**Background**

A company that supplies and maintains equipment for army engineers and disaster relief needs a walking excavator: a machine with a slewing upper body, a digging arm and wheeled legs that can step over obstacles. Tracked excavators cannot reach the trenches, stream beds and rubble where its crews work. It will build 60 machines a year. Price matters, but less than availability in the field: this is a middle-priced product. The maker has fabrication, machining, painting and assembly shops, with ordinary suppliers of castings, forgings, plastics, electronics and hydraulics.

**Goals**

- Operating mass of 11 t, with fuel and oil.
- Carry 0.3 m³ of heaped soil, 540 kg, at any reach.
- Peak digging force of 63 kN at the teeth.
- Lift 56 kN on a hook, 3 m from the slew axis.
- Dig 6.5 m out and 4 m down with the belly 1 m above ground, and also work close in.
- Slew without end at 10 r/min, with the tail inside a 1.6 m radius.
- Drive at 10 km/h and climb a 30 % grade on its wheels.
- Raise the belly 1.1 m, and carry half the machine's weight on one rear wheel while stepping.
- Work 20 hours at half engine load between fills.

**Constraints**

- Road width of 2.55 m at most.
- Existing tools hang on two 60 mm pins, 350 mm apart, with 320 mm between their ears. The driver changes tools from the seat.
- Roll-over protection to ISO 12117-2.
- 24 V electrics, to suit the fleet.
- No leg or arm may drop after a burst hose or an emergency stop.
- Outdoor work in mud, grit and rain, with field servicing.

---

## What the ground and the loads ask

At 11 t the machine weighs 108 kN, so a stepping leg must carry 54 kN. A 30 % grade takes 31 kN, plus about 9 kN of rolling resistance on soil. The arm's hardest case is 63 kN at the teeth, square to the dipper at full reach.

## Legs, reach and tail: the main choices

| Choice | Taken | Alternative | Why it loses |
|---|---|---|---|
| Front legs | 360 mm tyres on hubs set in the beams, with claws ahead | The rear's 530 mm tyres on the same seats | 2.69 m wide |
| Rear steering | Cylinder from hinge block to wheel carrier | Cylinder from beam to carrier | Wheel turns with the leg, up to 47° |
| Dipper | Telescopic, 1,400 mm stroke | Fixed at the short length | Reaches 6.1 m |
| | | Fixed at the long length | Dipper force at the open bucket's teeth never exceeds 35 kN |
| Engine | Across the tail | Lengthwise behind the oil tank | 1.38 m with pumps, so the tail ends at 1.88 m |

The rear legs lift, then splay, then steer. Their steering cylinder forms a parallelogram with the 1,200 mm beam, so at that length the wheel stays straight while the leg splays. The front wheels have no kingpin and steer by splay. This saves a carrier and a cylinder on each side, but ties steering to stance.

## A dipper that slides with a full bucket

The inner tube is a 220 x 200 x 25 mm S355 hollow section. With the bucket opened right out, the teeth lie 2.96 m beyond the mouth pads' front edge. The moment is 63 x 2.96 = 186 kNm. Over 981 cm³ that is 190 MPa, against a yield of 345 MPa.

Top and bottom pads stand 810 mm apart at full stroke. The tail pad carries 63 x 3.055 / 0.81 = 238 kN and the mouth pad 301 kN. On 25,200 mm² of flat contact, the nylon sees 9.4 and 11.9 MPa. Slots in the tube's tail straddle the cylinder's pin sleeves, which lets the tube keep 1,025 mm inside the outer box when extended.

The bucket cylinder rides with the inner tube. Its long bracket runs back over the outer box and is held by a T-rail, so the cylinder needs no length of its own beyond the nose.

The bracket's plates also help hold up the bucket and the hook's load. At 20 mm they would reach an estimated 283 MPa, a margin of 1.2 to yield. They are 25 mm thick: 283 x 20 / 25 = 226 MPa, a margin of 1.5, for about 39 kg more on the arm. This brings them flush with the pivot bosses, so the welds there lie in a bevel and are ground flat.

## What the main axes need and give

Cylinder values are at 300 bar unless stated, before friction.

| Axis | Needs | Gives |
|---|---|---|
| Slew | 42 kNm: estimated arm and soil moment of 147 kNm x 0.287 on a 30 % slope, tail not counted | 40 kNm rated, 48 kNm peak |
| Boom | 56 x 2.54 = 142 kNm from the hook, plus the arm | 462 kN x 0.51 to 0.59 m = 235 to 272 kNm, from level to 50° up |
| Dipper | About 57 kNm with a full bucket (estimate) | 368 kN x 0.46 m = 169 kNm at best; pulling, 253 kN x 0.33 m = 83 kNm with the dipper fully opened |
| Telescope | About 17 kN to move a full bucket (estimate); 63 kN x cos 10° = 62 kN to hold while the bucket curls in the soil | 108 kN pushing at 170 bar; 75 kN pulling at 300 bar |
| Bucket | 63 kN at the teeth | 236 kN x 0.30 / 1.04 = 68 kN with the teeth 80° off the dipper's line, less as the bucket closes further |
| Large lift | 54 kN at the wheel | At least 66 kN over the travel |
| Large splay | 54 kN x sin 45° x 0.88 m = 34 kNm, with the leg fully splayed and lowered | 31 kNm there; 36 kNm held at 350 bar |
| Steering | 12.5 kN peak drive x 0.385 m = 4.8 kNm; 54 kN x sin 45° x 0.385 m = 15 kNm to hold with the leg lowered | About 11 kNm at full lock, 200 bar; 20 kNm held at 300 bar with the wheel straight |
| Claw lift | 27 kN at the wheel | At least 80 kN |
| Claw splay | Side load on a 30 % slope, 31 / 4 = 7.7 kN, x 1.36 m = 10.5 kNm | 21 kNm straight, 13 kNm at 50° |
| Wheels | 40 kN together | 2 x 6 / 0.64 + 2 x 6 / 0.48 = 44 kN |

At 10 km/h the four motors, in high gear, take 132 of the travel pump's 140 l/min. Climbing at 5 km/h takes 40 x 1.39 = 56 kW at the wheels, or about 74 kW through hydraulics at 75 % efficiency. A 93 kW diesel leaves power for fan and auxiliaries. The work pump's 190 l/min at 300 bar would take 95 kW, so full flow and full pressure cannot come together.

## Joints that live in mud

Pins are 50 to 80 mm in the legs and arm. The structural hinges run in grooved bronze bushes 60 mm long, with rubber seals squeezed from 6.5 to 5 mm at the fork. Grease enters through the pins.

Boom plate of 15 mm is too thin for the boom cylinder's pin. At 350 bar, half its 539 kN on 70 x 15 mm is 257 MPa. Welded 20 mm pads bring this to 110 MPa. The deck's 25 mm cheeks need no pad at 154 MPa: EN 1993-1-8 allows 0.6 x 345 = 207 MPa for removable pins.

The slewing ring is held to each frame by 36 M16 screws. Even 258 kNm (56 x 3 = 168 kNm from the hook, with 90 kNm allowed for the arm and no help from the tail) adds about 4 x 258 / (36 x 0.89) = 32 kN to the worst inner screw, well below its preload of roughly 110 kN.

## Materials and processes at 60 a year

Sixty machines do not repay press tools, so most shapes are flat or folded plate.

| Pieces | Material | Process and what it asks |
|---|---|---|
| Base, legs, deck, boom, dipper boxes | S355 | Cut, fold, weld; bore forks in line afterwards |
| Ring seats | S355, 40 mm | Face to 38 mm after welding |
| Inner tube | S355 section | Saw, mill slots, tap |
| Bucket shell and lip, claw uprights, coupler sides and tongue | 450 HB wear steel | Cut, roll the shell, preheat, weld; grind lip and wedge |
| Pins | 42CrMo4 | Turn, induction harden, grind |
| Bushes | Phosphor bronze | Turn, press in |
| Nine slide pads | PA6 | Mill; steel inserts for screws |
| Counterweight | Cast iron | Sand cast; one core forms the inside |
| Hoods | ASA | Thermoform, trim; draft and rounded corners |
| Cab frame | S355 tube and plate | Bend, saw, weld |
| Covers, tanks | S235 | Cut, fold, weld |
| Relay board | FR4 | Etch and populate |

Engine, pumps, valves, cylinders, hub drives, wheels, slewing ring, rotary union, glass and seat are bought.

## Tools changed from the seat

The coupler hooks one tool pin. A hydraulic tongue closes under the other, and its 8° wedge lifts the pin into the jaws and takes up wear. Drawn back 60 mm, it clears the pin by 10 mm. The coupler is 310 mm wide between ears 320 mm apart.

## Oil, current and stopping

Oil and signals reach the chassis through a rotary union with slip ring. A rubber collar turns its spindle, so play in the slewing ring does not load it. Arm hoses run under covers on the boom's flanks and form a wrapped loop on each side of the dipper. Hoses to the small wheels lie in a wave inside the beam, which straightens as the leg goes down. Two hoses pass close to cut plate edges: they wear woven sleeves there, and the edges are rounded before painting.

Every leg and arm cylinder carries its own lock valve. Both consoles break a two-channel stop circuit that removes valve current, pilot oil and travel-pump flow.

The cylinders of boom, dipper, telescope and bucket have built-in position sensors, whose leads run beside the hoses and are not drawn. Without them the driver could strike the boom cylinder or the cab's front guard with the bucket when the dipper is folded in, and a holed boom cylinder drops the arm in spite of its lock valve. The controller therefore stops the bucket short of that cylinder and the cab. Longer or wider tools have their own limits, and after each change the driver picks the tool on the display before the arm will fold in.

## Building and servicing it

1. Weld, bore, face and paint the frames; press in bushes.
2. Fit chassis valves and union, then pin on the legs. Each rear beam slides over its two cylinders.
3. Fit ring and deck. Slewing brings each ring bolt to an access hole.
4. Fit slew drive, counterweight, main valve, cooler, tanks and power pack.
5. Pin on boom, dipper and bucket, then fit hoods and cab.

For service the rear hood opens 60°. The cab tilts 17° once two M20 bolts are out. Thicker shims take up pad wear.

## Check against the brief

| Target | Verdict |
|---|---|
| 11 t | Likely missed: the budget includes 0.6 t of fluids and hoses, but the pieces add up to an estimated 11.2 t without them. At least 0.8 t must come out, first from the 20 and 25 mm plates of base and deck floor, whose stresses have to be worked out before they are thinned. Their 6 and 2.4 m² weigh 1.4 t, so a quarter off gives only 0.35 t: if legs and boom cannot give the rest, will the buyer take a heavier machine? |
| 0.3 m³, 540 kg | Volume met: 0.23 m³ struck, about 0.3 heaped; stability at full reach to be worked out for each stance, then tested |
| 63 kN at teeth | Met by bucket curl, 68 kN with the teeth 80° off the dipper's line, but not beyond about 87°; the dipper gives 35 kN fully out and 48 kN drawn in |
| 56 kN at 3 m | Boom cylinder force met from level to 50° up, but there with almost nothing left for friction: 142 + 90 allowed for the arm = 232 kNm, of 272 kNm at its longest lever and 235 kNm at 50°. The other arm cylinders, structure and sideways stability have to be calculated, then tested |
| 6.5 m out, 4 m down | Met: 7.5 and 4.4 m. Close in, the teeth can touch the ground about 1.5 m from the slew axis; their clearance from claws and chassis has yet to be checked in the model |
| 10 r/min, 1.6 m tail | Met: drive rated 10 r/min; 1.40 m over the lamps |
| 10 km/h, 30 % | Not shown: speed leaves 8 of 140 l/min for leakage, still to be calculated; the grade needs about 40 of the wheels' rated 44 kN at 11 t, and 43 at the likely 11.8 t. The drives' maker must say how long they can give their peak, 58 kN; both to be tested |
| Belly 1.1 m up | Met on the rear wheels and the claws, about 1.7 m; on all four wheels only about 0.9 m, as the raised claws then touch the ground |
| Half the weight on one rear wheel | Cylinder force met with the leg straight, 66 kN; missed when fully splayed and lowered, where the splay cylinder can move only 50 kN, though it holds 59 kN at 350 bar; structure to be tested. The splay cylinder needs a 110 mm bore, for 31 x (110² - 50²) / (100² - 50²) = 40 kNm; beam and forks must grow taller to take it |
| 20 hours | Met: 328 l at about 12 l/h gives 27 hours |
| 2.55 m wide | Met with legs straight: 2.54 m; tyre bulge to be measured |
| Existing tools | Met for 60 mm pins 350 mm apart, with 310 mm of coupler in the 320 mm gap. Hydraulic tools are still coupled by hand: the buyer must say if he has any |
| ISO 12117-2 | To be tested: 35 x 1.1^1.2 = 39 kN sideways, or 43 kN at 11.8 t |
| 24 V | Met: two 12 V batteries in series |
| No drop after burst hose or stop | Provided by lock valves; to be tested |
| Mud, grit, rain | Pins are sealed and greased, but the dipper's mouth needs a scraper to keep grit off its pads, which isn't in the model yet; rain to be tested |
| Middle price | Not shown: parts and hours have to be costed |

Weak spots:

- The bracket plates at the dipper's nose reach an estimated 226 MPa against 345 MPa yield, so they go first on the test rig. The fatigue life of their welds must be worked out before release.
- Leg joints have no position sensors. With the dipper folded in, the driver can still strike deck or chassis with the bucket. This stays open: the controller's stop must take in the deck too, and for chassis and legs it needs slew and leg sensors, which the model lacks. The stop short of boom cylinder and cab has to be tested with each tool.

I have not yet drawn the thinner frame plates, larger splay cylinders, mouth scraper, or slew and leg sensors in the model below. I won't release it without the larger cylinders and the scraper, nor until the 0.8 t is out or the buyer has accepted the weight.

design.py (build123d, millimetres) builds the pieces and their assembly, and ends with product, the parts list, where each made piece names the folder of its shop programs. Its other words: bodies: what moves as one, the first standing still; joins: how the copies of a body hold; joints: a tree, each at 0 in the pose drawn; stops: copies that meet at the end of a range; loops: pins that close a linkage; couples: gears, screws, belts and cables; cables: drawn only; order: each copy with the way it comes from, and how far; show: about six seconds of the product at work; digs: goes into the ground; yearly: how many are made in a year; spec: the ratings, loads, sizes and flows of such a product; drives: what moves each axis; tools: tool points with their payload; balances: it walks, flies, swims or balances. Part 1 of 6:

FILE: design.py
import math
from collections import defaultdict, namedtuple
from contextlib import contextmanager

from build123d import *



# Screws are of class 8.8, from M16 of 10.9, and all are set with threadlocker.

Pivot = namedtuple("Pivot", "x y d grip flag")  # place in its plate, pin diameter, width over the fork, direction of the pin's flag
Eye = namedtuple("Eye", "pin width offset", defaults=[0])
Ram = namedtuple("Ram", "bore rod closed stroke neck foot head bar")  # neck: from gland to rod pin when closed; bar: the most that it is pushed out with


def around(centre, radius):
    """A corner of an outline that wraps round a centre, as a lug does."""
    return centre[0], centre[1], radius, "lug"


def polar(radius, angle, centre=(0, 0)):
    return centre[0] + radius * math.cos(math.radians(angle)), centre[1] + radius * math.sin(math.radians(angle))


def circle_of(count, radius, start=0, centre=(0, 0)):
    return [polar(radius, start + 360 * k / count, centre) for k in range(count)]


def grid_of(centre, across, along):
    return [(centre[0] + i * across / 2, centre[1] + j * along / 2) for i in ((-1, 1) if across else (0,)) for j in ((-1, 1) if along else (0,))]


def both_sides(half):
    return [*half, *((p[0], -p[1], *p[2:]) for p in reversed(half))]


def toward(a, b, distance):
    share = distance / math.dist(a[:2], b[:2])
    return a[0] + (b[0] - a[0]) * share, a[1] + (b[1] - a[1]) * share


def heading(a, b):
    return math.degrees(math.atan2(b[1] - a[1], b[0] - a[0]))


# ------------------------------------------------------------------ Sizes

# Axes: value as drawn, least, most. Lifts count from level, splays from straight.
LARGE_LIFT = (42, -25, 45)
LARGE_SPLAY = (46, -8, 47)
STEERING = (-46, -60, 8)
CLAW_SPLAY = (0, -8, 50)
CLAW_LIFT = (-3.5, -25, 55)
CLAW_ARM = (-24, -30, 40)
BOOM_LIFT = (-24.7, -72, 38)
DIPPER_FOLD = (96, 35, 155)
TELESCOPE = (1400, 0, 1400)
BUCKET_CURL = (-82, -109, 61)
COUPLER_LOCK = (60, 0, 60)

# Pivots
PIN_PLAY, PIN_TIP, PIN_NECK, PIN_HEAD = 0.25, 4, 10, 16
FLAG_T, FLAG_REACH = 10, 30
BUSH_WALL, BUSH_LENGTH, BUSH_FLANGE, BUSH_RIM, BUSH_PRESS = 6, 60, 4, 14, 0.08
BUSH_GROOVE, DIRT_SEAL = (5, 1.5), 6
SEAL_STRETCH, SEAL_SQUEEZE = 3, 1.5  # a dirt seal grips its flange, and stays on the fork through all the end play
END_PLAY = 1
BOSS_D = {60: 110, 80: 140}
WELD_GAP, GROMMET = 0.3, 60
TOOLING_HOLE = 6.6  # holds a wide plate on the boring mill
GREASEWAY, GREASE_OUTLET, NIPPLE_THREAD = 8.5, 5, 12
CAP_SCREWS, CAP_THREAD = circle_of(4, 16, 45), 14
PIN_PAD_T, PIN_PAD_R = 20, {50: 48, 60: 55, 70: 63, 80: 80}  # welded round a pin's bore in 15 or 20 mm plate: 110 MPa of bearing pressure at the most
CLEAR = {3: 3.4, 6: 6.6, 8: 9, 10: 11, 12: 13.5, 16: 17.5, 20: 22}  # ISO 273, medium
HEXAGON = {6: (10, 4), 8: (13, 5.3), 10: (16, 6.4), 12: (18, 7.5), 16: (24, 10), 20: (30, 12.5)}  # ISO 4017 heads
WELD_NUT = {6: (11, 5, 8, 0.75), 8: (14, 6.5, 10.5, 0.9)}  # DIN 929: flats, height, and the centring collar
NUT_HOLE = {6: 8.1, 8: 10.6}
STUD_LENGTH = 12  # of the hollow M8 studs of lamps and fittings

# Cylinders. A wide eye is a bushed cross tube that fills its fork, so that the pin is loaded next to the plates.
# The ends of their strokes are the stops of boom, dipper and bucket
WORKING_BAR, RELIEF_BAR = 300, 350
PISTON, GLAND_COLLAR = 48, 3
SPLAY_Z, STEERING_Z = 48, -62  # these two lie one above the other in the large beam
BOOM_RAM = Ram(140, 80, 1235, 980, 75, Eye(70, 368), Eye(70, 228), WORKING_BAR)
DIPPER_RAM = Ram(125, 70, 1335, 792, 165, Eye(70, 228), Eye(70, 288), WORKING_BAR)
TELESCOPE_RAM = Ram(90, 70, 2605, 1400, 170, Eye(60, 80), Eye(60, 80), 170)  # its port relief keeps it under half its buckling load
BUCKET_RAM = Ram(100, 60, 1229, 790, 139, Eye(60, 158), Eye(60, 80), WORKING_BAR)
LARGE_LIFT_RAM = Ram(125, 70, 825, 385, 190, Eye(60, 248), Eye(60, 80), WORKING_BAR)
LARGE_SPLAY_RAM = Ram(100, 50, 675, 225, 220, Eye(80, 60), Eye(50, 228, -SPLAY_Z), WORKING_BAR)
STEERING_RAM = Ram(80, 45, 930, 490, 220, Eye(80, 60), Eye(60, 60), 200)
CLAW_SPLAY_RAM = Ram(80, 45, 785, 205, 230, Eye(50, 60), Eye(50, 60), WORKING_BAR)
CLAW_LIFT_RAM = Ram(125, 70, 755, 410, 125, Eye(60, 288), Eye(60, 188), WORKING_BAR)
CLAW_ARM_RAM = Ram(100, 56, 700, 375, 125, Eye(50, 188), Eye(50, 128), WORKING_BAR)
GUARD_T, GUARD_SCREWS = 4, (-72, -102)

# Base: origin on the slew axis, at its underside
BASE_HEIGHT, BASE_SKIN, BASE_WALL, BULKHEAD_T = 380, 20, 25, 12
BASE_INSIDE = BASE_HEIGHT - 2 * BASE_SKIN
CHANNEL_Y, CHANNEL_WIDTH = 590, 250
INNER_WALL_Y, OUTER_WALL_Y = (CHANNEL_Y + s * (CHANNEL_WIDTH + BASE_WALL) / 2 for s in (-1, 1))
BULKHEAD_X, FUEL_PORT_Z = (-668, -290, 290, 780), 42  # the two end rooms are the second fuel tank
LARGE_LIFT_PIN = Pivot(-760, 140, 80, 300, 0)
LARGE_LIFT_ANCHOR = Pivot(200, 110, 60, 300, 200)
EAR_PAD_T = 25
CLAW_SPLAY_PIN = Pivot(650, 660, 80, BASE_HEIGHT + 2 * EAR_PAD_T, 180)
CLAW_SPLAY_ANCHOR = Pivot(-300, 820, 50, 102, 215)
CLAW_SPLAY_Z, SPLAY_LUG_T = 190, 20
BASE_NOSE = [(850, 480, 30), (700, 520, 30), around(CLAW_SPLAY_PIN, 85), (400, 755)]
EAR_PAD = [(330, 400, 30), (560, 300, 60), (840, 300, 30), (840, 472, 22), (688, 512, 40), around(CLAW_SPLAY_PIN, 76), (484, 742, 15), (484, 668, 15), (330, 668, 30)]
BASE_FLOOR = both_sides([*BASE_NOSE, (-690, 755, 15)])
BASE_TOP = both_sides([*BASE_NOSE, (-150, 755, 15), (-150, 460, 40), (-690, 460, 15)])
WALL_TAIL = [(-700, BASE_HEIGHT - BASE_SKIN), around(LARGE_LIFT_PIN, 90), (-700, BASE_SKIN)]
INNER_WALL_END, OUTER_WALL_END = 800, 400
WALL_PORTS = [(-190, 75), (120, 300)]
SIDE_COVER = [(680, BASE_HEIGHT + 2), (922, BASE_HEIGHT + 2, 10), (922, -2, 10), (680, -2)]
SIDE_COVER_LENGTH = 940
SIDE_COVER_SCREWS = [(-100, 697), (340, 697)]
STRIP, STRIP_SCREWS = (700, 25, 6), [(x, 0) for x in range(-330, 331, 220)]
BELLY_X, BELLY_COVER, BELLY_T, BELLY_THREAD = (-480, 530), (260, 420), 8, 13
GASKET_T, GASKET_SQUEEZED = 2, 1.6
BREATHERS = [(-620, 0), (700, 0)]
CHANNEL_TIES, CHANNEL_TIE = (-560, 290), (240, 40)  # clear of the hinge block and the piston rod over the whole stroke
HITCH = (100, 140, 8)
CHASSIS_VALVE_AT, CHASSIS_VALVE_FEET, CHASSIS_VALVE_WIDTH = (0, 223), (390, 90), 110
VALVE_PORTS_Y = CHASSIS_VALVE_AT[1] + CHASSIS_VALVE_WIDTH / 2
VALVE_HATCH_AT, VALVE_HATCH = (0, 358), (500, 150)  # under the hose ends of a valve bank, which comes out through it
VALVE_HATCH_SCREWS = [(x, y) for x in range(-255, 256, 170) for y in (-88, 88)]
WRENCH_HOLE = 36

# Slewing ring and its drive
DRUM_R, DRUM_T, DRUM_HEIGHT = 445, 15, 34
SEAT_T, SEAT_STOCK, SEAT_BORE_R = 38, 2, 410  # both seats are of 40 mm plate, faced flat to 0.2 after welding and left bare
RING_Z = BASE_HEIGHT + DRUM_HEIGHT + SEAT_T
RING_HEIGHT, RING_STEP, OUTER_RING_T, RACE_R, RING_R = 90, 20, 56, 482, 550
INNER_BOLT_R, OUTER_BOLT_R, DOWEL = 445, 520, (20, 50)
INNER_RING_BOLTS, INNER_DOWELS = circle_of(36, INNER_BOLT_R, 5), circle_of(2, INNER_BOLT_R, 90)
OUTER_RING_BOLTS, OUTER_DOWELS = circle_of(36, OUTER_BOLT_R, 5), circle_of(2, OUTER_BOLT_R, 90)
INNER_BOLT_ACCESS, OUTER_BOLT_ACCESS = polar(INNER_BOLT_R, 10), polar(OUTER_BOLT_R, 110)  # in deck and base floor: slewing brings each bolt in line with the wrench
MODULE, RING_TEETH, PINION_TEETH = 10, 80, 14
SLEW_DRIVE_AT = polar(MODULE * (RING_TEETH - PINION_TEETH) / 2, -31)
SLEW_DRIVE_BOLTS, SLEW_DRIVE_SEAT = circle_of(6, 120, 59), 180
UNION_FEET, UNION_HEAD_AT, UNION_HEAD, UNION_COLLAR = circle_of(4, 145, 45), (0, -50), (150, 90), 12

# Large leg: hinge block from its lift pin, beam from its splay pin, carrier from its kingpin; x along the leg, y outward
FORK_GAP, YOKE_T = 290, 30
FORK_GRIP = FORK_GAP + 2 * YOKE_T
BEAM_Z, BLOCK_FACE, BLOCK_FACE_T, BLOCK_WEB_T = 20, 100, 25, 30
LARGE_LIFT_EYE = Pivot(-50, 340, 60, 148, -70)
LARGE_SPLAY_PIN = Pivot(215, 30, 80, FORK_GRIP, -110)
STEERING_EYE = Pivot(60, -220, 60, FORK_GRIP, 110)
LARGE_RAM_ANCHOR = Pivot(LARGE_SPLAY_PIN.x + STEERING_EYE.x, LARGE_SPLAY_PIN.y + STEERING_EYE.y, 80, FORK_GRIP, 150)
LARGE_SPLAY_EYE = Pivot(760, -80, 50, 270, 180)
KINGPIN = Pivot(0, 0, 80, FORK_GRIP, -70)
BEAM_LENGTH, BEAM_HEIGHT, BEAM_SKIN, BEAM_WALL = 1200, 270, 20, 10
BEAM_INSIDE = BEAM_HEIGHT - 2 * BEAM_SKIN
BEAM_PLAN = [around((0, 0), 85), (50, -135, 80), (185, -140, 80), (310, -305, 20), (900, -305, 20), (980, -95, 40), around((BEAM_LENGTH, 0), 85), (950, 15, 200)]
BEAM_OUTER_WALL = [(36.4, 65), (950, -3, 35), (1151, 56)]
BEAM_INNER_WALL = [(325, -288), (885, -288)]
BEAM_ROOT_WALL, BEAM_TIP_WALL = [(56, -47), (560, -38)], [(830, -82), (1149.5, -53)]  # they close the section beside the cylinders
YOKE_R, STEERING_LEVER_R, HORN_R, HORN_ANGLE, STOP_T = 82, 54, 150, 160, 40
WHEEL_TRAIL, WHEEL_DROP, LARGE_WHEEL_Y = 300, 60, 385
CARRIER_FACE, CARRIER_FACE_T, CARRIER_WIDTH, CARRIER_T = 90, 20, 250, 20

# Claw leg: hinge block from its splay pin, beam from its lift pin, arm from its pivot
CLAW_LEG_Y, CLAW_BLOCK_FACE = 90, 105
CLAW_SPLAY_EYE = Pivot(0, 205, 50, 300, -20)
CLAW_LIFT_PIN = Pivot(265, 40, 80, FORK_GRIP, 150)
CLAW_LIFT_ANCHOR = Pivot(350, 340, 60, FORK_GRIP, 200)
CLAW_CHEEK = [(CLAW_BLOCK_FACE, -45, 20), around(CLAW_LIFT_PIN, 90), (305, 200, 120), around(CLAW_LIFT_ANCHOR, 62), (CLAW_BLOCK_FACE, 375, 20)]
LEG_WIDTH, LEG_T, LEG_WEB_T = 260, 15, 10
SMALL_HUB = (1090, 0)
CLAW_LIFT_EYE = Pivot(960, 310, 60, LEG_WIDTH, -140)
CLAW_ARM_ANCHOR = Pivot(1140, 370, 50, LEG_WIDTH, -110)
CLAW_ARM_PIN = Pivot(1400, 0, 60, LEG_WIDTH, 130)
LEG_SIDE = [around((0, 0), 88), (760, -125, 500), around(SMALL_HUB, 225), around(CLAW_ARM_PIN, 72), (1235, 210, 120), around(CLAW_ARM_ANCHOR, 55), around(CLAW_LIFT_EYE, 62), (760, 175, 200), (200, 150, 300)]
LEG_WEBS = [((62, 62), (935, 122)), ((62, -62), (925, -108))]
HAND_HOLE_X, HAND_HOLE_R, LEG_COVER_T = (270, 390), 32, 6
LEG_COVER_SCREWS = [(HAND_HOLE_X[0] - 65, 0), (HAND_HOLE_X[1] + 65, 0)]
ARM_WIDTH = 200
CLAW_ARM_EYE = Pivot(625, 215, 50, ARM_WIDTH, -60)
CLAW_T, CLAW_WIDTH, CLAW_UPRIGHT_T = 10, 490, 15
CLAW_BACK = [(668, -375), (632, -187, 35), (898, -86, 35), (1024, 122, 35), (1185, 57)]
CLAW_EDGE = [(1053, -67, 40), (1085, -262, 12), (795, -248, 40)]
CLAW_BAR, CLAW_BAR_D, CLAW_NOTCH = (1030, -212), 40, (190, 85)
ARM_WEBS = [((60, -52), (800, -72)), ((65, 32), (900, 32))]

# Wheels: eight M20 on a 275 mm circle and a 221 mm centre hole, to ISO 4107
WHEEL_BOLTS, WHEEL_SPIGOT, DISC_T = circle_of(8, 137.5), 221, 14
HUB_BOLTS, HUB_MOTOR_D, HUB_FACE = circle_of(8, 122, 22.5), 190, 200
HOUSING_R, HOUSING_T, HATCH_R, HUB_COVER_T = 195, 10, 150, 8
HUB_COVER_SCREWS = circle_of(4, 168, 45)
LARGE_TYRE = (1280, 530, 533)  # diameter, width, rim (21 inch)
SMALL_TYRE = (960, 360, 445)  # rim 17.5 inch
TREAD_DEPTH = 24

# Deck: in the base's frame
DECK_SEAT_Z, DECK_SEAT_R, DECK_CENTRE_R, DECK_T = RING_Z + RING_HEIGHT, 478, 575, 20
DECK_TOP = DECK_SEAT_Z + SEAT_T
DECK_Z, UNION_TOP = DECK_TOP - DECK_T, DECK_TOP + 5
DECK_HALF, SEAM_X, CREST_X, NOSE_X, NOSE_TAPER = 1080, -700, 70, 790, 172
DECK_LEFT, DECK_FRONT = 1062, 825
CORNER_R, TAIL_R = 400, 1600
BELT_Z, KNUCKLE_Z, HOOD_Z, SKIRT_INSET = 885, 730, 1485, 170
HOOD_FLANK = [(0, BELT_Z), (25, 1145, 1500), (92, HOOD_Z, 140)]  # inset from the belt line, height
NOSE_DROOP, NOSE_LEAN = 29, 18
LOUVRE, LOUVRE_PITCH = 16, 24
HOOD_WALL, HOOD_LAP, SKIRT_T = 4, 35, 4
BAY_Y, FIREWALL_Y, BAY_REAR = -440, 114, -520
ARCH_Z, ARCH_OUTER, ARCH_INNER = 990, (-630, -70, 240, 370), (-395, -90, 60, 205)  # the grille's arcs: rear foot, crown, front foot, rise
HOOD_SCREW_X, HOOD_TAB_X, HOOD_TAB, NOSE_TAB_Z, NOSE_RAKE = (-600, -300, 0), (-480, -240, 0), (60, 50, 8), 950, 1 / 18
NOSE_POCKET, NOSE_COVER = (1020, 1130, 45), [(-530, 650), (-530, 770)]  # the pocket's limits and depth; the cover's two centres
NOSE_COVER_SCREWS = [(NOSE_COVER[0][0], NOSE_COVER[0][1] - 36), NOSE_COVER[1]]
HOOD_AXIS, HOOD_HINGE_Y, HOOD_HINGE_WIDTH, HOOD_OPEN = (SEAM_X, HOOD_Z + 18), (-395, 395), 70, 60
HOOD_LEAF_T, HOOD_LEAF_SCREWS, HOOD_FOOT_SCREWS = 5, grid_of((-65, 0), 40, 44), grid_of((0, HOOD_Z - 36), 40, 0)
HOOD_TUBE, HOOD_TUBE_T, HOOD_ARCH_T, HOOD_ARCH_DEPTH = 25, 2, 10, 50
HOOD_ARCH_BOLTS = grid_of((0, 830), 2 * (DECK_HALF - 30), 80)
WEIGHT_WALL, WEIGHT_FOOT, WEIGHT_FOOT_T = 40, 265, 35
BOOM_Y, CHEEK_GAP, CHEEK_T, CHEEK_TAIL_Z = -170, 370, 25, 780
BOOM_FOOT = Pivot(460, 1170, 80, 420, -90)
BOOM_RAM_FOOT = Pivot(790, 675, 70, 420, 170)
DECK_CHEEK = [(-540, DECK_TOP), (790, DECK_TOP), around(BOOM_RAM_FOOT, 85), (620, 860, 200), around(BOOM_FOOT, 105), (-10, CHEEK_TAIL_Z, 100), (-540, CHEEK_TAIL_Z)]
ENGINE_AT, CRANK_Z, MOUNT_HEIGHT = (-790, -200), 900, 60
ENGINE_FEET_Y = (-150, 345)  # under block and flywheel housing; with the pumps, the centre of mass lies at 212
ENGINE_FEET = [(x, y) for y in ENGINE_FEET_Y for x in (-160, 160)]
ENGINE_MOUNTS = [(ENGINE_AT[0] + x, ENGINE_AT[1] + y) for x, y in ENGINE_FEET]
COOLER_AT, COOLER_FEET = (-245, -830), (780, 60)
MAIN_VALVE_AT, MAIN_VALVE_FEET, VALVE_TOP = (-100, -590), (400, 100), DECK_TOP + 200
OIL_TANK_AT, OIL_TANK, OIL_TANK_FEET, OIL_DRAIN = (-300, BOOM_Y), (400, 500, 600), (450, CHEEK_GAP + CHEEK_T), (160, -80)
FUEL_TANK_AT, FUEL_TANK, FUEL_TANK_FEET = (440, -597), (480, 290, 578), (530, 200)
TANK_T, TANK_FLOOR_T, TANK_FLANGE_T, TANK_HEAD_SCREWS = 3, 6, 12, circle_of(4, 58, 45)
OIL_FILLER, FUEL_FILLER, FILLER_HOLE = (-185, -5), (360, -597), 90  # both caps stand out of the bodywork
SUCTION_AT, SUCTION = (-450, CHEEK_TAIL_Z + 56), (64, 80, 34)  # bore, outside, length; it lies under the oil, and passes 235 l/min at 1.2 m/s
BATTERY, BATTERY_AT = (175, 278, 190), [(-590, 365), (-590, 725)]  # EN 50342-2, size L3
MASTER_AT, MASTER_FEET = (-415, 290), (0, 140)
EARTH_BOLTS = [(-415, 835), (-600, -200), (360, 75)]  # batteries, engine, relay board
STACK_AT, STACK_D, STACK_JACKET = (-615, -300), 80, 110
RACK_AT, RACK = (-350, -220), (400, 240, 250)
COVER_SCREWS = grid_of((60, BOOM_Y), 0, 400)

# Cab: centre line of its two roll-over hoops
CAB_Y, CAB_WIDTH, CAB_BEND = 590, 920, 180
CAB_TUBE, CAB_TUBE_T, CAB_RAIL, CAB_RAIL_T = 60, 5, 50, 4
CAB_FLOOR_Z, CAB_FLOOR_T, PANEL_T, ROOF_T, GLASS_T, GLASS_LAP = 620, 10, 3, 4, 5, 15
SCREEN_LAP, SCREEN_RIM = 20, 10
CAB_TOP, CAB_RIGHT = CAB_FLOOR_Z + CAB_FLOOR_T, CAB_Y - CAB_WIDTH / 2
SILL_Z = CAB_TOP + CAB_TUBE / 2
CHIN, BROW, PEAK, CROWN, KNEE, HEEL = (750, SILL_Z), (905, 1350), (630, 2335), (-590, 2335), (-675, 1600), (-300, SILL_Z)
CAB_CORNERS = [(*p, CAB_BEND) for p in (CHIN, BROW, PEAK, CROWN, KNEE, HEEL)]
CAB_HOOP = [(400, SILL_Z), *CAB_CORNERS, (20, SILL_Z)]
PILLAR_X = -90
QUARTER_WINDOW = [(-140, 1530, 30), (-140, 2280, 30), (-535, 2280, 130), (-600, 1740, 60), (-380, 1550, 60)]
SIDE_WINDOW = [(-40, 1250, 30), (830, 1250, 40), (845, 1360, 100), (590, 2280, 130), (-40, 2280, 30)]
DOOR_WINDOW = [(0, 1750, 30), (725, 1610, 30), (555, 2245, 110), (0, 2245, 30)]
DOOR_LOW_WINDOW = [(0, 1385, 30), (540, 1000, 40), (740, 1270, 60), (715, 1530, 30), (0, 1660, 30)]
DOOR_GAP, DOOR_HINGE_Z, DOOR_LOCK = 2, (1000, 2050), (790, 1180)
LATCH_TIP, LATCH_Z, LATCH_CATCH, LATCH_TRAVEL, STRIKER_T = 42, (-32, -20), 12, 15, 10
SEAL_WIDTH, SEAL_T = 14, 3  # foam, squeezed to the door's gap
GUARD_ROD, GUARD_STAND, GUARD_PITCH, GUARD_ROWS = 14, 90, 150, 6
# The cab stands on the deck by its hoops, with a hinge and an M20 bolt on each: 39 kN sideways at the roof (ISO 12117-2) lift one hoop with 80 kN.
CAB_HINGE = Pivot(770, 640, 30, 62, 200)
CAB_HINGE_Y, CAB_ARM_T = (CAB_Y - 435, CAB_Y + 435), 30
CAB_LUG_T, HINGE_FOOT, HINGE_FOOT_AT, HINGE_FOOT_BOLTS = 15, (175, 160, 20), (725, CAB_HINGE_Y[0]), (132, 116)
TILT_FOOT, TILT_EYE, TILT_Y = CAB_HINGE._replace(x=-520), Pivot(-647, 1225, 30, 62, 20), 1003  # under the left hoop
TILT_RAM = Ram(40, 25, 595, 390, 85, Eye(30, 30), Eye(30, 30), 80)
CAB_TILT = (0, 0, 17)
CAB_BEAM_X, CAB_BEAM_WIDTH, CAB_ANCHOR = (-110, 540), 100, (100, 70, 25)
CAB_LOCKS, CAB_LOCK_TURNS = grid_of((CAB_BEAM_X[0], CAB_Y), 0, CAB_WIDTH - 2 * CAB_TUBE - CAB_ANCHOR[1]), 15
SEAT_AT, SEAT_FEET = (130, CAB_Y), (340, 260)
CONSOLE_AT, CONSOLE_FEET = grid_of((230, CAB_Y), 0, 660), (300, 0)
PEDAL_AT, PEDAL_FEET, KEY_AT = (570, CAB_Y), (0, 380), (105, -205, 650)
CONTROLLER_AT, CONTROLLER_FEET = (110, 1080), (0, 220)
BOARD_AT, BOARD, BOARD_STAND = (560, 1080), (180, 120), 10
BOARD_HOLES = [(x, y) for x in range(-84, 85, 56) for y in (-55, 55)]
TERMINAL_X, TERMINAL_Y = {"lamps": -50, "controller": -38, "chassis": -16, "stop": 11, "deck": 45, "read-back": 67}, -53
SUPPLY_STUDS = [(-76, 38), (-76, -38)]  # plus and minus, M5, for ring lugs

# Boom: from its foot pin, x to the dipper pin
BOOM_LENGTH, BOOM_WIDTH, BOOM_T = 2730, 260, 15
DIPPER_RAM_FOOT = Pivot(1190, 725, 70, BOOM_WIDTH + 2 * PIN_PAD_T, -30)
BOOM_RAM_EYE = Pivot(1795, -40, 70, BOOM_WIDTH + 2 * PIN_PAD_T, 30)
BOOM_SIDE = [around((0, 0), 105), (1170, 215, 900), (1590, 125, 150), around(BOOM_RAM_EYE, 70), (2080, 30, 300), around((BOOM_LENGTH, 0), 92), (1620, 475, 300), around(DIPPER_RAM_FOOT, 95), (990, 560, 150)]
BOOM_BACK = [(0, 92), (1180, 612, 500), (2745, 78)]
BOOM_BELLY = [(55, -72), (1170, 235, 900), (2700, -72)]
HOSE_COVER, HOSE_COVER_SECTION = ((985, 440), (2400, 85)), (195, 55, 3)

# Dipper: from its pivot, x along the tubes, telescope out
OUTER_TUBE, TUBE_Z, OUTER_SIZE, OUTER_HEIGHT, OUTER_T, OUTER_FLANGE_T = (-485, 1950), 450, 260, 310, 10, 25
OUTER_BOTTOM, OUTER_TOP = TUBE_Z - OUTER_HEIGHT / 2, TUBE_Z + OUTER_HEIGHT / 2
INNER_TUBE, INNER_SIZE, INNER_HEIGHT, INNER_T, INNER_CORNER = (925, 3520), 200, 220, 25, 30  # seamless hot-finished section, EN 10210
DIPPER_T = 15
NOSE_T = 25
DIPPER_WIDTH = FORK_GAP + 2 * DIPPER_T
DIPPER_PIN = Pivot(0, 0, 80, DIPPER_WIDTH + 2 * PIN_PAD_T, 135)
DIPPER_RAM_EYE = Pivot(-420, 190, 70, DIPPER_PIN.grip, 10)
TELESCOPE_FOOT = Pivot(-395, 440, 60, OUTER_SIZE + 2 * DIPPER_T, 50)
TAIL_SLOT, TAIL_SLOT_AT = 100, (TELESCOPE_FOOT.x + TELESCOPE_RAM.stroke, TELESCOPE_FOOT.y)  # its width, and the centre of its round end
TAIL_HOSE_Z = 517  # where the telescope's hoses pass the cap, inside the inner tube's walls
DIPPER_CHEEK = [around(DIPPER_RAM_EYE, 90), (-170, 40, 200), around(DIPPER_PIN, 95), (1480, OUTER_BOTTOM + 10), (1480, 420, 20), (750, 350, 400), (-100, 375, 200), (-480, 360, 20)]
DIPPER_LAMP_AT = (210, 270)
DIPPER_DOUBLER = [(-472, OUTER_BOTTOM + 10), (1500, OUTER_BOTTOM + 10), (1500, 575, 30), (-472, 575, 20)]
DOUBLER_WINDOW, DOUBLER_HOLE_AT = [(110, 520, 12), (290, 410, 80), (520, 410, 150), (830, 520, 12)], (-150, 465)
COLLAR = [(1530, OUTER_BOTTOM + 20, 20), (1938, OUTER_BOTTOM + 20, 10), (1938, 583, 10), (1530, 583, 20)]
PAD, PAD_CORNER, PAD_SCREWS = (200, 150, 16.2), 8, grid_of((0, 0), 110, 70)
PAD_HOLE, PAD_INSERT, PAD_FLOOR, SHIM_T = 30, 12, 3, 3  # shims are picked to leave 0.8 a side where the tube, as rolled, runs tightest
MOUTH_PAD_X, SHOE_X = 1845, 1530
TAIL_PAD_X, TAIL_SIDE_PAD_X = 1035, 1165  # top and bottom pads lie at the very tail, the side pads ahead of its slots
MOUTH_BAND, MOUTH_BAND_T = (1710, 1944), 20
GUIDE, GUIDE_SPINE, GUIDE_HEAD, GIB = (-430, 1540), (25, 40), (160, 15), (200, 50, 15)  # the T-rail that the bucket cylinder's bracket runs on; it ends short of that cylinder's gland
GUIDE_Z = OUTER_TOP + GUIDE_SPINE[1]
BRACKET_Z = GUIDE_Z + GUIDE_HEAD[1] + 20
BUCKET_RAM_FOOT = Pivot(2060, 860, 60, INNER_SIZE + 2 * NOSE_T, -70)
ROCKER_AT, BUCKET_AT = (3610, TELESCOPE_FOOT.y), (3855, 400)
NOSE_SIDE = [(3370, 355), around(BUCKET_AT, 72), (3700, 540, 150), (3640, 630, 80), (3495, 730, 60), (3275, 690, 120), (3150, 755, 60), around(BUCKET_RAM_FOOT, 62), (1750, 715, 150), (1410, 698, 15), (1430, OUTER_TOP + 3, 15), (3400, OUTER_TOP + 3, 50)]
OUTLET_AT, OUTLET_SCREWS = (2870, 700), (0, 150)
CLAMP_AT, CLAMP_SCREWS = (2215, 790), (0, 120)

# Linkage, coupler and bucket: from the bucket pivot, x to the link pin
LINK_GAP, LINK_T, ROCKER_LENGTH, ROCKER_SEAT, LINK_LENGTH = 260, 25, 460, 50, 455
LINK_GRIP = LINK_GAP + 2 * LINK_T
ROCKER_ROOT, ROCKER_TIP = Pivot(0, 0, 60, LINK_GRIP, 0), Pivot(ROCKER_LENGTH, 0, 60, LINK_GRIP, 180)
BUCKET_PIN, LINK_PIN = Pivot(0, 0, 60, LINK_GRIP, -30), Pivot(340, 0, 60, LINK_GRIP, 210)
HOOK_PIN, LOCK_PIN = Pivot(70, -186, 60, 370, -15), Pivot(420, -186, 60, 370, 195)
TONGUE_Z, TONGUE_T, TONGUE_X = -226, 25, (280, 440)
WEDGE, WEDGE_ANGLE, TONGUE_POST = 40, 8, (160, 25)
TONGUE_BED, TONGUE_BED_T, TONGUE_KEEPER, TONGUE_PLAY = (215, 376), 30, 20, 0.5
LOCK_Z, LOCK_WALL_X, LOCK_PORT_X = -165, 135, 190
BUCKET_WIDTH, BUCKET_T, BUCKET_TOP_Z = 720, 10, -285  # 0.3 m3 heaped
BRACE_X, BRACE = 175, (130, 25)
BOWL, BOWL_R, BOWL_FROM, BUCKET_FLOOR = (225, -540), 365, -83, 370
LIP, LIP_BEVEL, LIP_LAND, TEETH, TOOTH_REACH = (130, 25), 30, 5, 5, 130
WEAR_STRIPS, WEAR_PITCH = 5, 24

# Materials and finishes
S355, S235, WEAR_STEEL, PIN_STEEL = "structural steel S355", "mild steel S235", "wear steel 450 HB", "alloy steel 42CrMo4"
OLIVE, BLACK, GREY = "#4d5843 paint", "black paint", "dark grey paint"

# ------------------------------------------------------------------ Sketches and features

PIECES = {}


def title(make):
    return make.__name__.removeprefix("make_").replace("_", " ").capitalize()


def made(material=S355, finish=OLIVE, **more):
    """Lists a piece that the shop makes."""
    def listed(make):
        PIECES[title(make)] = {"folder": make.__name__.removeprefix("make_"), "material": material, "finish": finish, **more}
        return make
    return listed


def bought(name, kg=None, finish=None, **more):
    """Lists a piece that is sold as such."""
    def listed(make):
        PIECES[title(make)] = {"bought": name, **({"grams": round(kg * 1000)} if kg else {}), **({"finish": finish} if finish else {}), **more}
        return make
    return listed


PITCH_OF = {3: 0.5, 6: 1, 8: 1.25, 10: 1.5, 12: 1.75, 16: 2, 20: 2.5}


def threads(d, points, z0, z1, male=False):
    return [{"male": male, "d": d, "pitch": PITCH_OF[d], "from": [x, y, z0], "to": [x, y, z1]} for x, y in points]


def trace(corners, closed=True):
    """Lines and arcs through corners: (x, y) is sharp, (x, y, r) rounded, around(...) a lug."""
    count = len(corners)
    centres = [Vector(c[0], c[1]) for c in corners]
    lugs = [c[2] if len(c) == 4 else 0 for c in corners]
    hand = 1 if sum(a.cross(b).Z for a, b in zip(centres, centres[1:] + centres[:1])) >= 0 else -1
    runs = []
    for k in range(count if closed else count - 1):
        n = (k + 1) % count
        span = centres[n] - centres[k]
        way = span.normalized().rotate(Axis.Z, hand * math.degrees(math.asin((lugs[k] - lugs[n]) / span.length)))
        out = Vector(way.Y, -way.X) * hand
        runs.append([centres[k] + out * lugs[k], centres[n] + out * lugs[n], way])
    for k in range(count) if closed else range(1, count - 1):
        if len(corners[k]) == 3:
            before, after = runs[k - 1], runs[k]
            setback = corners[k][2] * math.tan(math.radians(before[2].get_angle(after[2])) / 2)
            before[1], after[0] = before[1] - before[2] * setback, after[0] + after[2] * setback
    edges = []
    for k, (start, end, way) in enumerate(runs):
        assert (end - start).dot(way) > 0, f"the radii at {corners[k]} and the next corner overlap"
        edges.append(Edge.make_line(start, end))
        if len(corners[(k + 1) % count]) > 2 and (closed or k + 1 < len(runs)):
            edges.append(Edge.make_tangent_arc(end, way, runs[(k + 1) % count][0]))
    return Wire(edges)


def outline(corners):
    face = Face(trace(corners))
    return face if face.normal_at().Z > 0 else -face


def beside(path, distance, closed=False):
    """The path that runs that far to the left of a path."""
    out = []
    for k, p in enumerate(path):
        first, last = not closed and k == 0, not closed and k == len(path) - 1
        after = heading(path[k - 1], p) if last else heading(p, path[(k + 1) % len(path)])
        before = after if first else heading(path[k - 1], p)
        turn = (after - before + 180) % 360 - 180
        spot = polar(distance / math.cos(math.radians(turn / 2)), before + turn / 2 + 90, p)
        out.append((*spot, p[2] - distance * math.copysign(1, turn)) if len(p) == 3 else spot)
    return out


def oblong(length, width, radius=0, centre=(0, 0)):
    return [(centre[0] + i * length / 2, centre[1] + j * width / 2, *([radius] if radius else [])) for i, j in ((-1, -1), (1, -1), (1, 1), (-1, 1))]


def sheet(corners, thickness):
    """A flat plate about z = 0."""
    extrude(outline(corners), amount=thickness / 2, both=True)


def folded(path, thickness, width):
    """A strip folded along a centre line, as wide to each side of z = 0."""
    sheet(beside(path, thickness / 2) + beside(path, -thickness / 2)[::-1], width)


def window(*shapes, plane=Plane.XY, depth=50):
    extrude([plane * outline(corners) for corners in shapes], amount=depth, both=True, mode=Mode.SUBTRACT)


def holes(d, points, depth=3000, plane=Plane.XY):
    with Locations(*(plane.location * Pos(p[0], p[1]) for p in points)):
        Hole(d / 2, depth)


def flag_screw(pivot):
    return polar(pivot.d / 2 + FLAG_REACH, pivot.flag, pivot)


def bores(*pivots):
    for pivot in pivots:
        holes(pivot.d, [pivot])


def eyes(*pivots):
    """The bore for a pin, and the M12 hole for the screw of its flag."""
    bores(*pivots)
    holes(12, [flag_screw(pivot) for pivot in pivots])


def boss_holes(pin, *points):
    holes(BOSS_D[pin] + WELD_GAP, points)


def turned(profile, axis=Axis.Z, mode=Mode.ADD):
    """A body of revolution: corners (r, z) about Z, or (x, r) about X."""
    revolve((Plane.XZ if axis == Axis.Z else Plane.XY) * outline(profile), axis, mode=mode)


def block(x, y, z, radius=0, mode=Mode.ADD):
    """A block between the limits given for each axis, with rounded upright edges."""
    plan = oblong(x[1] - x[0], y[1] - y[0], radius, (sum(x) / 2, sum(y) / 2))
    extrude(Plane.XY.offset(z[0]) * outline(plan), amount=z[1] - z[0], mode=mode)


def peg(d, start, end, mode=Mode.ADD):
    span = Vector(end) - Vector(start)
    extrude(Face(Wire.make_circle(d / 2, Plane(start, z_dir=span))), amount=span.length, mode=mode)


def bent(path, section):
    """Rod or tube bent along a centre line in the XY plane."""
    line = trace(path, closed=False)
    sweep(Plane(line @ 0, x_dir=(0, 0, 1), z_dir=line % 0) * section, line)


def round_section(d, wall=0):
    with BuildSketch() as section:
        Circle(d / 2)
        if wall:
            Circle(d / 2 - wall, mode=Mode.SUBTRACT)
    return section.sketch


def box_section(size, wall, corner=None, height=None):
    """Hollow section, square unless its height is given; cold-formed to EN 10219 unless the corner's radius is given."""
    corner, height = corner or 2 * wall, height or size
    with BuildSketch() as section:
        RectangleRounded(size, height, corner)
        RectangleRounded(size - 2 * wall, height - 2 * wall, corner - wall, mode=Mode.SUBTRACT)
    return section.sketch


def sector(inner, outer, start, end):
    with BuildSketch() as section:
        with BuildLine():
            near, far = CenterArc((0, 0), inner, start, end - start), CenterArc((0, 0), outer, start, end - start)
            Line(near @ 0, far @ 0)
            Line(near @ 1, far @ 1)
        make_face()
    return section.sketch


def gear(teeth, root, tip, thickness):
    """Involute teeth of 20 degrees between two radii, that thick on the pitch circle; a tooth lies on +x."""
    pitch = MODULE * teeth / 2
    base = pitch * math.cos(math.radians(20))
    unwound = lambda r: math.tan(math.acos(min(base / r, 1))) - math.acos(min(base / r, 1))
    half = lambda r: math.degrees(thickness / 2 / pitch + unwound(pitch) - unwound(r))
    radii, edges = (root, (root + tip) / 2, tip), []
    for k in range(teeth):
        middle = 360 * k / teeth
        rising, falling = [polar(r, middle - half(r)) for r in radii], [polar(r, middle + half(r)) for r in reversed(radii)]
        edges += [Edge.make_three_point_arc(*rising), Edge.make_line(rising[2], falling[0]), Edge.make_three_point_arc(*falling)]
        edges.append(Edge.make_line(falling[2], polar(root, middle + 360 / teeth - half(root))))
    return Face(Wire(edges))


def side(y=0):
    """Where an upright plate lies whose outline is given in x and z."""
    return Plane.XZ.offset(-y).location


def level(z=0):
    return Pos(0, 0, z)


def across(x=0):
    """Where an upright plate lies whose outline is given in y and z."""
    return Plane.YZ.offset(x).location


def spanning(a, b):
    """Where a plate lies that stands square on an outline from a to b: x runs along, z points to the right."""
    return Pos((a[0] + b[0]) / 2, (a[1] + b[1]) / 2) * Rot(0, 0, heading(a, b)) * Rot(90, 0, 0)


FLIP = Rot(180, 0, 0)

# ------------------------------------------------------------------ Families of pieces


def plain_plate(length, width, thickness, radius=0):
    with BuildPart() as piece:
        sheet(oblong(length, width, radius), thickness)
    return piece.part


def sawn(section, length):
    with BuildPart() as piece:
        extrude(section, amount=length / 2, both=True)
    return piece.part


def ring(bore, outside, length):
    with BuildPart() as piece:
        Cylinder(outside / 2, length)
        Hole(bore / 2)
        chamfer(piece.edges().filter_by(GeomType.CIRCLE), 1)
    return piece.part


def boss(pin, gap):
    """Takes a bush at each end, and fills a fork with that gap. Between the seats the tube's bore stays as drawn."""
    half, seat, outside = gap / 2 - BUSH_FLANGE - END_PLAY, pin / 2 + BUSH_WALL, BOSS_D[pin] / 2
    end = [(outside, half - 1), (outside - 1, half), (seat + 1, half), (seat, half - 1), (seat, half - BUSH_LENGTH), (pin / 2 + 2.5, half - BUSH_LENGTH)]
    with BuildPart() as piece:
        turned(both_sides(end))
    return piece.part


def sleeve_length(eye, gap, off_centre=0):
    return (gap - eye.width) / 2 - END_PLAY + off_centre


def sleeve(eye, gap, off_centre=0):
    """Welded inside a fork: carries the pin up to a cylinder's narrow eye."""
    return ring(eye.pin, eye.pin + 30, sleeve_length(eye, gap, off_centre))


def bush(pin):
    """A ring groove in its middle takes the grease round the pin."""
    bore, seat, flange, nose = pin / 2, pin / 2 + BUSH_WALL + BUSH_PRESS / 2, pin / 2 + BUSH_RIM, BUSH_FLANGE - BUSH_LENGTH
    with BuildPart() as piece:
        turned([(bore, nose + 1), (bore + 1, nose), (seat - 1, nose), (seat, nose + 3), (seat, 0), (flange, 0), (flange, BUSH_FLANGE), (bore + 1, BUSH_FLANGE), (bore, BUSH_FLANGE - 1)])
        turned(oblong(2 * BUSH_GROOVE[1], BUSH_GROOVE[0], centre=(bore, nose + BUSH_LENGTH / 2)), mode=Mode.SUBTRACT)
    return piece.part


def dirt_seal(pin):
    """Stretched over a bush's flange, it shuts the gap between boss and fork."""
    return sawn(round_section(pin + 2 * (BUSH_RIM + DIRT_SEAL) - SEAL_STRETCH, DIRT_SEAL), BUSH_FLANGE + END_PLAY + SEAL_SQUEEZE)


def to_each_bush(pivot, gap):
    """Grease outlets, as depths under a pin's shoulder: the first is fed from its head, the second from its tip."""
    middle = (pivot.grip - gap + BUSH_LENGTH) / 2 + END_PLAY
    return middle, pivot.grip - middle


def greaseways(head, tip, outlets):
    """Each one's mouth, direction and depth, and the height of its outlet."""
    return [(end, way, abs(end + depth) + GREASE_OUTLET / 2 + 1, -depth) for end, way, depth in zip((head, tip), (-1, 1), outlets)]


def pin(pivot, outlets=(), beyond=PIN_TIP):
    """The shoulder under its flag is at z = 0."""
    radius, neck, tip = (pivot.d - PIN_PLAY) / 2, (pivot.d - PIN_NECK) / 2, -pivot.grip - beyond
    with BuildPart() as piece:
        turned([(0, tip), (radius - 2, tip), (radius, tip + 3), (radius, 0), (neck, 0), (neck, PIN_HEAD - 1), (neck - 1, PIN_HEAD), (0, PIN_HEAD)])
        for end, way, depth, outlet in greaseways(PIN_HEAD, tip, outlets):
            holes(GREASEWAY, [(0, 0)], depth, Plane.XY.offset(end))
            holes(10, [(0, 0)], NIPPLE_THREAD, Plane.XY.offset(end))
            peg(GREASE_OUTLET, (0, 0, outlet), (radius, 0, outlet), Mode.SUBTRACT)
    return piece.part


def inner_pad(d):
    with BuildPart() as piece:
        Cylinder(PIN_PAD_R[d], PIN_PAD_T)
        Hole(d / 2)
    return piece.part


def outer_pad(d):
    """With a lobe on +x for the screw of the pin's flag."""
    pivot = Pivot(0, 0, d, 0, 0)
    with BuildPart() as piece:
        sheet([around(pivot, PIN_PAD_R[d]), around(flag_screw(pivot), 28)], PIN_PAD_T)
        eyes(pivot)
    return piece.part


def flag(d):
    with BuildPart() as piece:
        sheet([around((0, 0), d / 2 + 12), around((d / 2 + FLAG_REACH, 0), 18)], FLAG_T)
        holes(d - PIN_NECK + WELD_GAP, [(0, 0)])
        holes(CLEAR[12], [(d / 2 + FLAG_REACH, 0)])
    return piece.part


def bolt(d, length):
    flats, head = HEXAGON[d]
    with BuildPart() as piece:
        with BuildSketch():
            RegularPolygon(flats / 2, 6, major_radius=False)
        extrude(amount=head)
        peg(d, (0, 0, 0), (0, 0, -length))
    return piece.part


def cap_screw(d, length, head, key):
    with BuildPart() as piece:
        turned([(0, -length), (d / 2, -length), (d / 2, 0), (head / 2, 0), (head / 2, d), (0, d)])
        with BuildSketch(Plane.XY.offset(d)):
            RegularPolygon(key / 2, 6, major_radius=False)
        extrude(amount=-d / 2, mode=Mode.SUBTRACT)
    return piece.part


def piston_length(ram):
    """Of the piston, and of the gland."""
    return min(PISTON, ram.bore / 2)


def barrel_r(ram):
    return round(ram.bore * 0.58)


def eye_r(eye):
    return min(round(eye.pin * 0.85), 60)


def cross_tube(eye, outward):
    """With its grease nipple, which points away from the cylinder."""
    with Locations((0, 0, eye.offset)):
        Cylinder(eye_r(eye), eye.width)
    for d, height in ((11, 3), (6.5, 10)):
        peg(d, (0, 0, 0), (outward * (eye_r(eye) + height), 0, 0))
    holes(eye.pin, [(0, 0)])


def port(ram):
    """The top of the lock valve on a barrel, where its two hoses end."""
    return eye_r(ram.foot) + 70, barrel_r(ram) + 22


def barrel(ram, pipe=False):
    """Along x from its pin, with gland and lock valve."""
    start, end, outside, gland = eye_r(ram.foot) - 12, ram.closed - ram.neck, barrel_r(ram), piston_length(ram)
    floor = end - 2 * gland - ram.stroke
    shoulder, neck = min(floor - 6, start + 50), min(ram.foot.width / 2, eye_r(ram.foot) - 6) - 2
    with BuildPart() as piece:
        turned([(start, 0), (start, neck), (shoulder - 14, neck), (shoulder, outside), (end - 90, outside), (end - 90, outside + GLAND_COLLAR), (end - GLAND_COLLAR, outside + GLAND_COLLAR), (end, outside), (end, ram.rod / 2 + 0.1),
                (end - gland, ram.rod / 2 + 0.1), (end - gland, ram.bore / 2), (floor, ram.bore / 2), (floor, 0)], Axis.X)
        cross_tube(ram.foot, -1)
        x, y = port(ram)
        block((x - 30, x + 30), (ram.bore / 2 + 1, y), (-0.3 * ram.bore, 0.3 * ram.bore), 4)
        if pipe:
            peg(18, (x, y - 10, 0), (end - 110, y - 10, 0))
            block((end - 135, end - 100), (ram.bore / 2 + 1, y + 4), (-18, 18), 4)
            for share in (0.35, 0.7):  # band clamps hold the pipe
                band = x + share * (end - 110 - x)
                turned(oblong(20, 4, centre=(band, outside)), Axis.X)
                block((band - 10, band + 10), (outside - 1, y + 3), (-14, 14))
    return piece.part


def guard_height(ram):
    return barrel_r(ram) + 12

def rod(ram, guarded=False):
    """Back along x from its pin, with the piston; a guarded rod has a tapped pad behind its eye."""
    front = -(ram.neck + piston_length(ram) + ram.stroke)
    back = front - piston_length(ram)
    with BuildPart() as piece:
        turned([(back, 0), (back, ram.bore / 2 - 0.1), (front, ram.bore / 2 - 0.1), (front, ram.rod / 2), (0, ram.rod / 2), (0, 0)], Axis.X)
        cross_tube(ram.head, 1)
        if guarded:
            block((GUARD_SCREWS[1] - 14, GUARD_SCREWS[0] + 14), (0, guard_height(ram)), (-20, 20))
            for x in GUARD_SCREWS:
                peg(10, (x, guard_height(ram), 0), (x, guard_height(ram) - 22, 0), Mode.SUBTRACT)
    return piece.part


def rod_guard(ram):
    """A channel along z, from the rod's eye back over the barrel."""
    top, half, length = guard_height(ram) + GUARD_T / 2, barrel_r(ram) + 13, ram.closed - 235
    with BuildPart() as piece:
        folded([(-half, top - 80), (-half, top, 10), (half, top, 10), (half, top - 80)], GUARD_T, length)
        for x in GUARD_SCREWS:
            peg(CLEAR[10], (0, top - 5, length / 2 + 52 + x), (0, top + 5, length / 2 + 52 + x), Mode.SUBTRACT)
    return piece.part


def cylinder(ram, moving=False, guarded=False, fittings="lock valve"):
    """Lists the barrel or the rod of a bought cylinder, with the mass of its steel and oil."""
    area = lambda d: math.pi * d * d / 4
    steel = area(ram.rod) * (ram.stroke + ram.neck) + area(ram.bore) * PISTON if moving else (area(2 * barrel_r(ram)) - 0.9 * area(ram.bore)) * (ram.closed - ram.neck) + area(ram.bore) * 2 * PISTON
    pad = {"threads": [{"male": False, "d": 10, "pitch": 1.5, "from": [x, guard_height(ram), 0], "to": [x, guard_height(ram) - 22, 0]} for x in GUARD_SCREWS]} if guarded else {}
    eye = ram.head if moving else ram.foot
    name = f"hydraulic cylinder {ram.bore}/{ram.rod} x {ram.stroke}, {RELIEF_BAR} bar, with {fittings}, and sealed, bushed eyes with grease nipples"
    return bought(name, round((steel + (area(2 * eye_r(eye)) - area(eye.pin)) * eye.width) * 7.85e-6, 1), "chrome" if moving else OLIVE, **pad)


# ------------------------------------------------------------------ Pins, bushes, bosses, screws and cylinders


@made(PIN_STEEL)
def make_large_lift_pin():
    return pin(LARGE_LIFT_PIN, GREASED[make_large_lift_pin])


@made(PIN_STEEL)
def make_knuckle_pin():
    return pin(LARGE_SPLAY_PIN, GREASED[make_knuckle_pin])


@made(PIN_STEEL)
def make_claw_splay_pin():
    return pin(CLAW_SPLAY_PIN, GREASED[make_claw_splay_pin])


@made(PIN_STEEL)
def make_boom_foot_pin():
    return pin(BOOM_FOOT, GREASED[make_boom_foot_pin])


@made(PIN_STEEL)
def make_dipper_pin():
    return pin(DIPPER_PIN, GREASED[make_dipper_pin])


@made(PIN_STEEL)
def make_linkage_pin():
    return pin(BUCKET_PIN, GREASED[make_linkage_pin])


@made(PIN_STEEL)
def make_rocker_pin():
    """A cap clamps the second rocker against the shoulder at its tip."""
    with BuildPart() as piece:
        add(pin(ROCKER_ROOT, GREASED[make_rocker_pin], beyond=0))
        r, tip = (ROCKER_SEAT - PIN_PLAY) / 2, -LINK_GRIP
        turned([(r - 1, tip), (ROCKER_ROOT.d, tip), (ROCKER_ROOT.d, tip + LINK_T), (r, tip + LINK_T), (r, tip + 1)], mode=Mode.SUBTRACT)
        for d, depth in ((8, CAP_THREAD), (6.8, CAP_THREAD + 3)):
            holes(d, CAP_SCREWS, depth, Plane.XY.offset(-LINK_GRIP))
    return piece.part


@made()
def make_pin_cap():
    with BuildPart() as piece:
        Cylinder(42, FLAG_T)
        Hole(8.5)  # for the grease gun
        holes(CLEAR[8], CAP_SCREWS)
    return piece.part


@made(PIN_STEEL)
def make_claw_leg_pin():
    return pin(CLAW_ARM_PIN, GREASED[make_claw_leg_pin])


@made(PIN_STEEL)
def make_lift_anchor_pin():
    return pin(LARGE_LIFT_ANCHOR, GREASED[make_lift_anchor_pin])


@made(PIN_STEEL)
def make_lift_eye_pin():
    return pin(LARGE_LIFT_EYE)


@made(PIN_STEEL)
def make_claw_anchor_pin():
    return pin(CLAW_LIFT_ANCHOR)


@made(PIN_STEEL)
def make_ram_anchor_pin():
    return pin(LARGE_RAM_ANCHOR)


@made(PIN_STEEL)
def make_beam_pin():
    return pin(LARGE_SPLAY_EYE, GREASED[make_beam_pin])


@made(PIN_STEEL)
def make_arm_anchor_pin():
    return pin(CLAW_ARM_ANCHOR)


@made(PIN_STEEL)
def make_splay_eye_pin():
    return pin(CLAW_SPLAY_EYE)


@made(PIN_STEEL)
def make_splay_anchor_pin():
    return pin(CLAW_SPLAY_ANCHOR)


@made(PIN_STEEL)
def make_arm_eye_pin():
    return pin(CLAW_ARM_EYE)


@made(PIN_STEEL)
def make_boom_anchor_pin():
    return pin(BOOM_RAM_FOOT)


@made(PIN_STEEL)
def make_boom_ear_pin():
    return pin(BOOM_RAM_EYE)


@made(PIN_STEEL)
def make_dipper_eye_pin():
    return pin(DIPPER_RAM_EYE)


@made(PIN_STEEL)
def make_telescope_pin():
    return pin(TELESCOPE_FOOT)


@made(PIN_STEEL)
def make_bracket_pin():
    return pin(BUCKET_RAM_FOOT)


@made(PIN_STEEL)
def make_bucket_pin():
    return pin(HOOK_PIN)


@made(PIN_STEEL)
def make_cab_pin():
    return pin(CAB_HINGE)


GREASED = {
    make_large_lift_pin: to_each_bush(LARGE_LIFT_PIN, CHANNEL_WIDTH), make_lift_anchor_pin: to_each_bush(LARGE_LIFT_ANCHOR, CHANNEL_WIDTH),
    make_knuckle_pin: to_each_bush(KINGPIN, FORK_GAP), make_beam_pin: to_each_bush(LARGE_SPLAY_EYE, BEAM_INSIDE), make_claw_splay_pin: to_each_bush(CLAW_SPLAY_PIN, BASE_INSIDE),
    make_boom_foot_pin: to_each_bush(BOOM_FOOT, CHEEK_GAP), make_dipper_pin: to_each_bush(DIPPER_PIN, FORK_GAP),
    make_linkage_pin: to_each_bush(BUCKET_PIN, LINK_GAP), make_rocker_pin: to_each_bush(ROCKER_ROOT, LINK_GAP),
    make_claw_leg_pin: (LEG_T + END_PLAY + BUSH_LENGTH + GREASE_OUTLET / 2,),  # the tyre hides its tip, so it fills the closed room between both bushes
}


@made()
def make_flag_30():
    return flag(30)


@made()
def make_flag_50():
    return flag(50)


@made()
def make_flag_60():
    return flag(60)


@made()
def make_flag_70():
    return flag(70)


@made()
def make_flag_80():
    return flag(80)


@made("phosphor bronze", "bronze")
def make_bush_60():
    return bush(60)


@made("phosphor bronze", "bronze")
def make_bush_80():
    return bush(80)


@bought("NBR dirt seal ring 85 x 97 x 6.5", 0.014, "black rubber", material="rubber")
def make_dirt_seal_60():
    return dirt_seal(60)


@bought("NBR dirt seal ring 105 x 117 x 6.5", 0.017, "black rubber", material="rubber")
def make_dirt_seal_80():
    return dirt_seal(80)


@made()
def make_pin_pad_50():
    return inner_pad(50)


@made()
def make_pin_pad_60():
    return inner_pad(60)


@made()
def make_pin_pad_70():
    return outer_pad(70)


@made()
def make_pin_pad_80():
    return outer_pad(80)


@made()
def make_lift_boss():
    return boss(80, CHANNEL_WIDTH)


@made()
def make_knuckle_boss():
    return boss(80, FORK_GAP)


@made()
def make_splay_boss():
    return boss(80, BASE_INSIDE)


@made()
def make_foot_boss():
    return boss(80, CHEEK_GAP)


@made()
def make_arm_boss():
    return boss(60, LEG_WIDTH - 2 * LEG_T)


@made()
def make_linkage_boss():
    return boss(60, LINK_GAP)


@made()
def make_half_boss():
    return ring(60 + 2 * BUSH_WALL, BOSS_D[60], sleeve_length(BUCKET_RAM.head, LINK_GAP) - BUSH_FLANGE - END_PLAY)


@made()
def make_short_yoke_sleeve():
    return sleeve(STEERING_RAM.head, FORK_GAP, STEERING_Z)


@made()
def make_long_yoke_sleeve():
    return sleeve(STEERING_RAM.head, FORK_GAP, -STEERING_Z)


@made()
def make_lower_anchor_sleeve():
    return sleeve(STEERING_RAM.foot, FORK_GAP, STEERING_Z)


@made()
def make_upper_anchor_sleeve():
    return sleeve(LARGE_SPLAY_RAM.foot, FORK_GAP, -SPLAY_Z)


@made()
def make_telescope_sleeve():
    return sleeve(TELESCOPE_RAM.foot, OUTER_SIZE - 2 * OUTER_T)


@made()
def make_eye_spacer():
    return ring(LARGE_RAM_ANCHOR.d, LARGE_RAM_ANCHOR.d + 18, SPLAY_Z - STEERING_Z - STEERING_RAM.foot.width - END_PLAY)


@bought("ISO4017 M6x16", finish=OLIVE, material="steel")
def make_bolt_6x16():
    return bolt(6, 16)


@bought("ISO4017 M8x20", finish=OLIVE, material="steel")
def make_bolt_8x20():
    return bolt(8, 20)


@bought("ISO4017 M8x25", finish=OLIVE, material="steel")
def make_bolt_8x25():
    return bolt(8, 25)


@bought("ISO4017 M10x16", finish=OLIVE, material="steel")
def make_bolt_10x16():
    return bolt(10, 16)


@bought("ISO4017 M10x20", finish=OLIVE, material="steel")
def make_bolt_10x20():
    return bolt(10, 20)


@bought("ISO4017 M10x25", finish=OLIVE, material="steel")
def make_bolt_10x25():
    return bolt(10, 25)


@bought("ISO4017 M10x60", finish=OLIVE, material="steel")
def make_bolt_10x60():
    return bolt(10, 60)


@bought("ISO4017 M12x40", finish=OLIVE, material="steel")
def make_bolt_12x40():
    return bolt(12, 40)


@bought("ISO4017 M10x50", finish=OLIVE, material="steel")
def make_bolt_10x50():
    return bolt(10, 50)


@bought("ISO4017 M12x20", finish=OLIVE, material="steel")
def make_bolt_12x20():
    return bolt(12, 20)


@bought("ISO4017 M12x25", finish=OLIVE, material="steel")
def make_bolt_12x25():
    return bolt(12, 25)


@bought("ISO4017 M16x40", finish=OLIVE, material="steel")
def make_bolt_16x40():
    return bolt(16, 40)


@bought("ISO4017 M16x55", finish=OLIVE, material="steel")
def make_bolt_16x55():
    return bolt(16, 55)


@bought("ISO4017 M16x90", finish=OLIVE, material="steel")
def make_bolt_16x90():
    return bolt(16, 90)


@bought("ISO4017 M20x30", finish=OLIVE, material="steel")
def make_bolt_20x30():
    return bolt(20, 30)


@bought("ISO4017 M20x40", finish=OLIVE, material="steel")
def make_bolt_20x40():
    return bolt(20, 40)


@bought("ISO4017 M20x70", finish=OLIVE, material="steel")
def make_bolt_20x70():
    return bolt(20, 70)
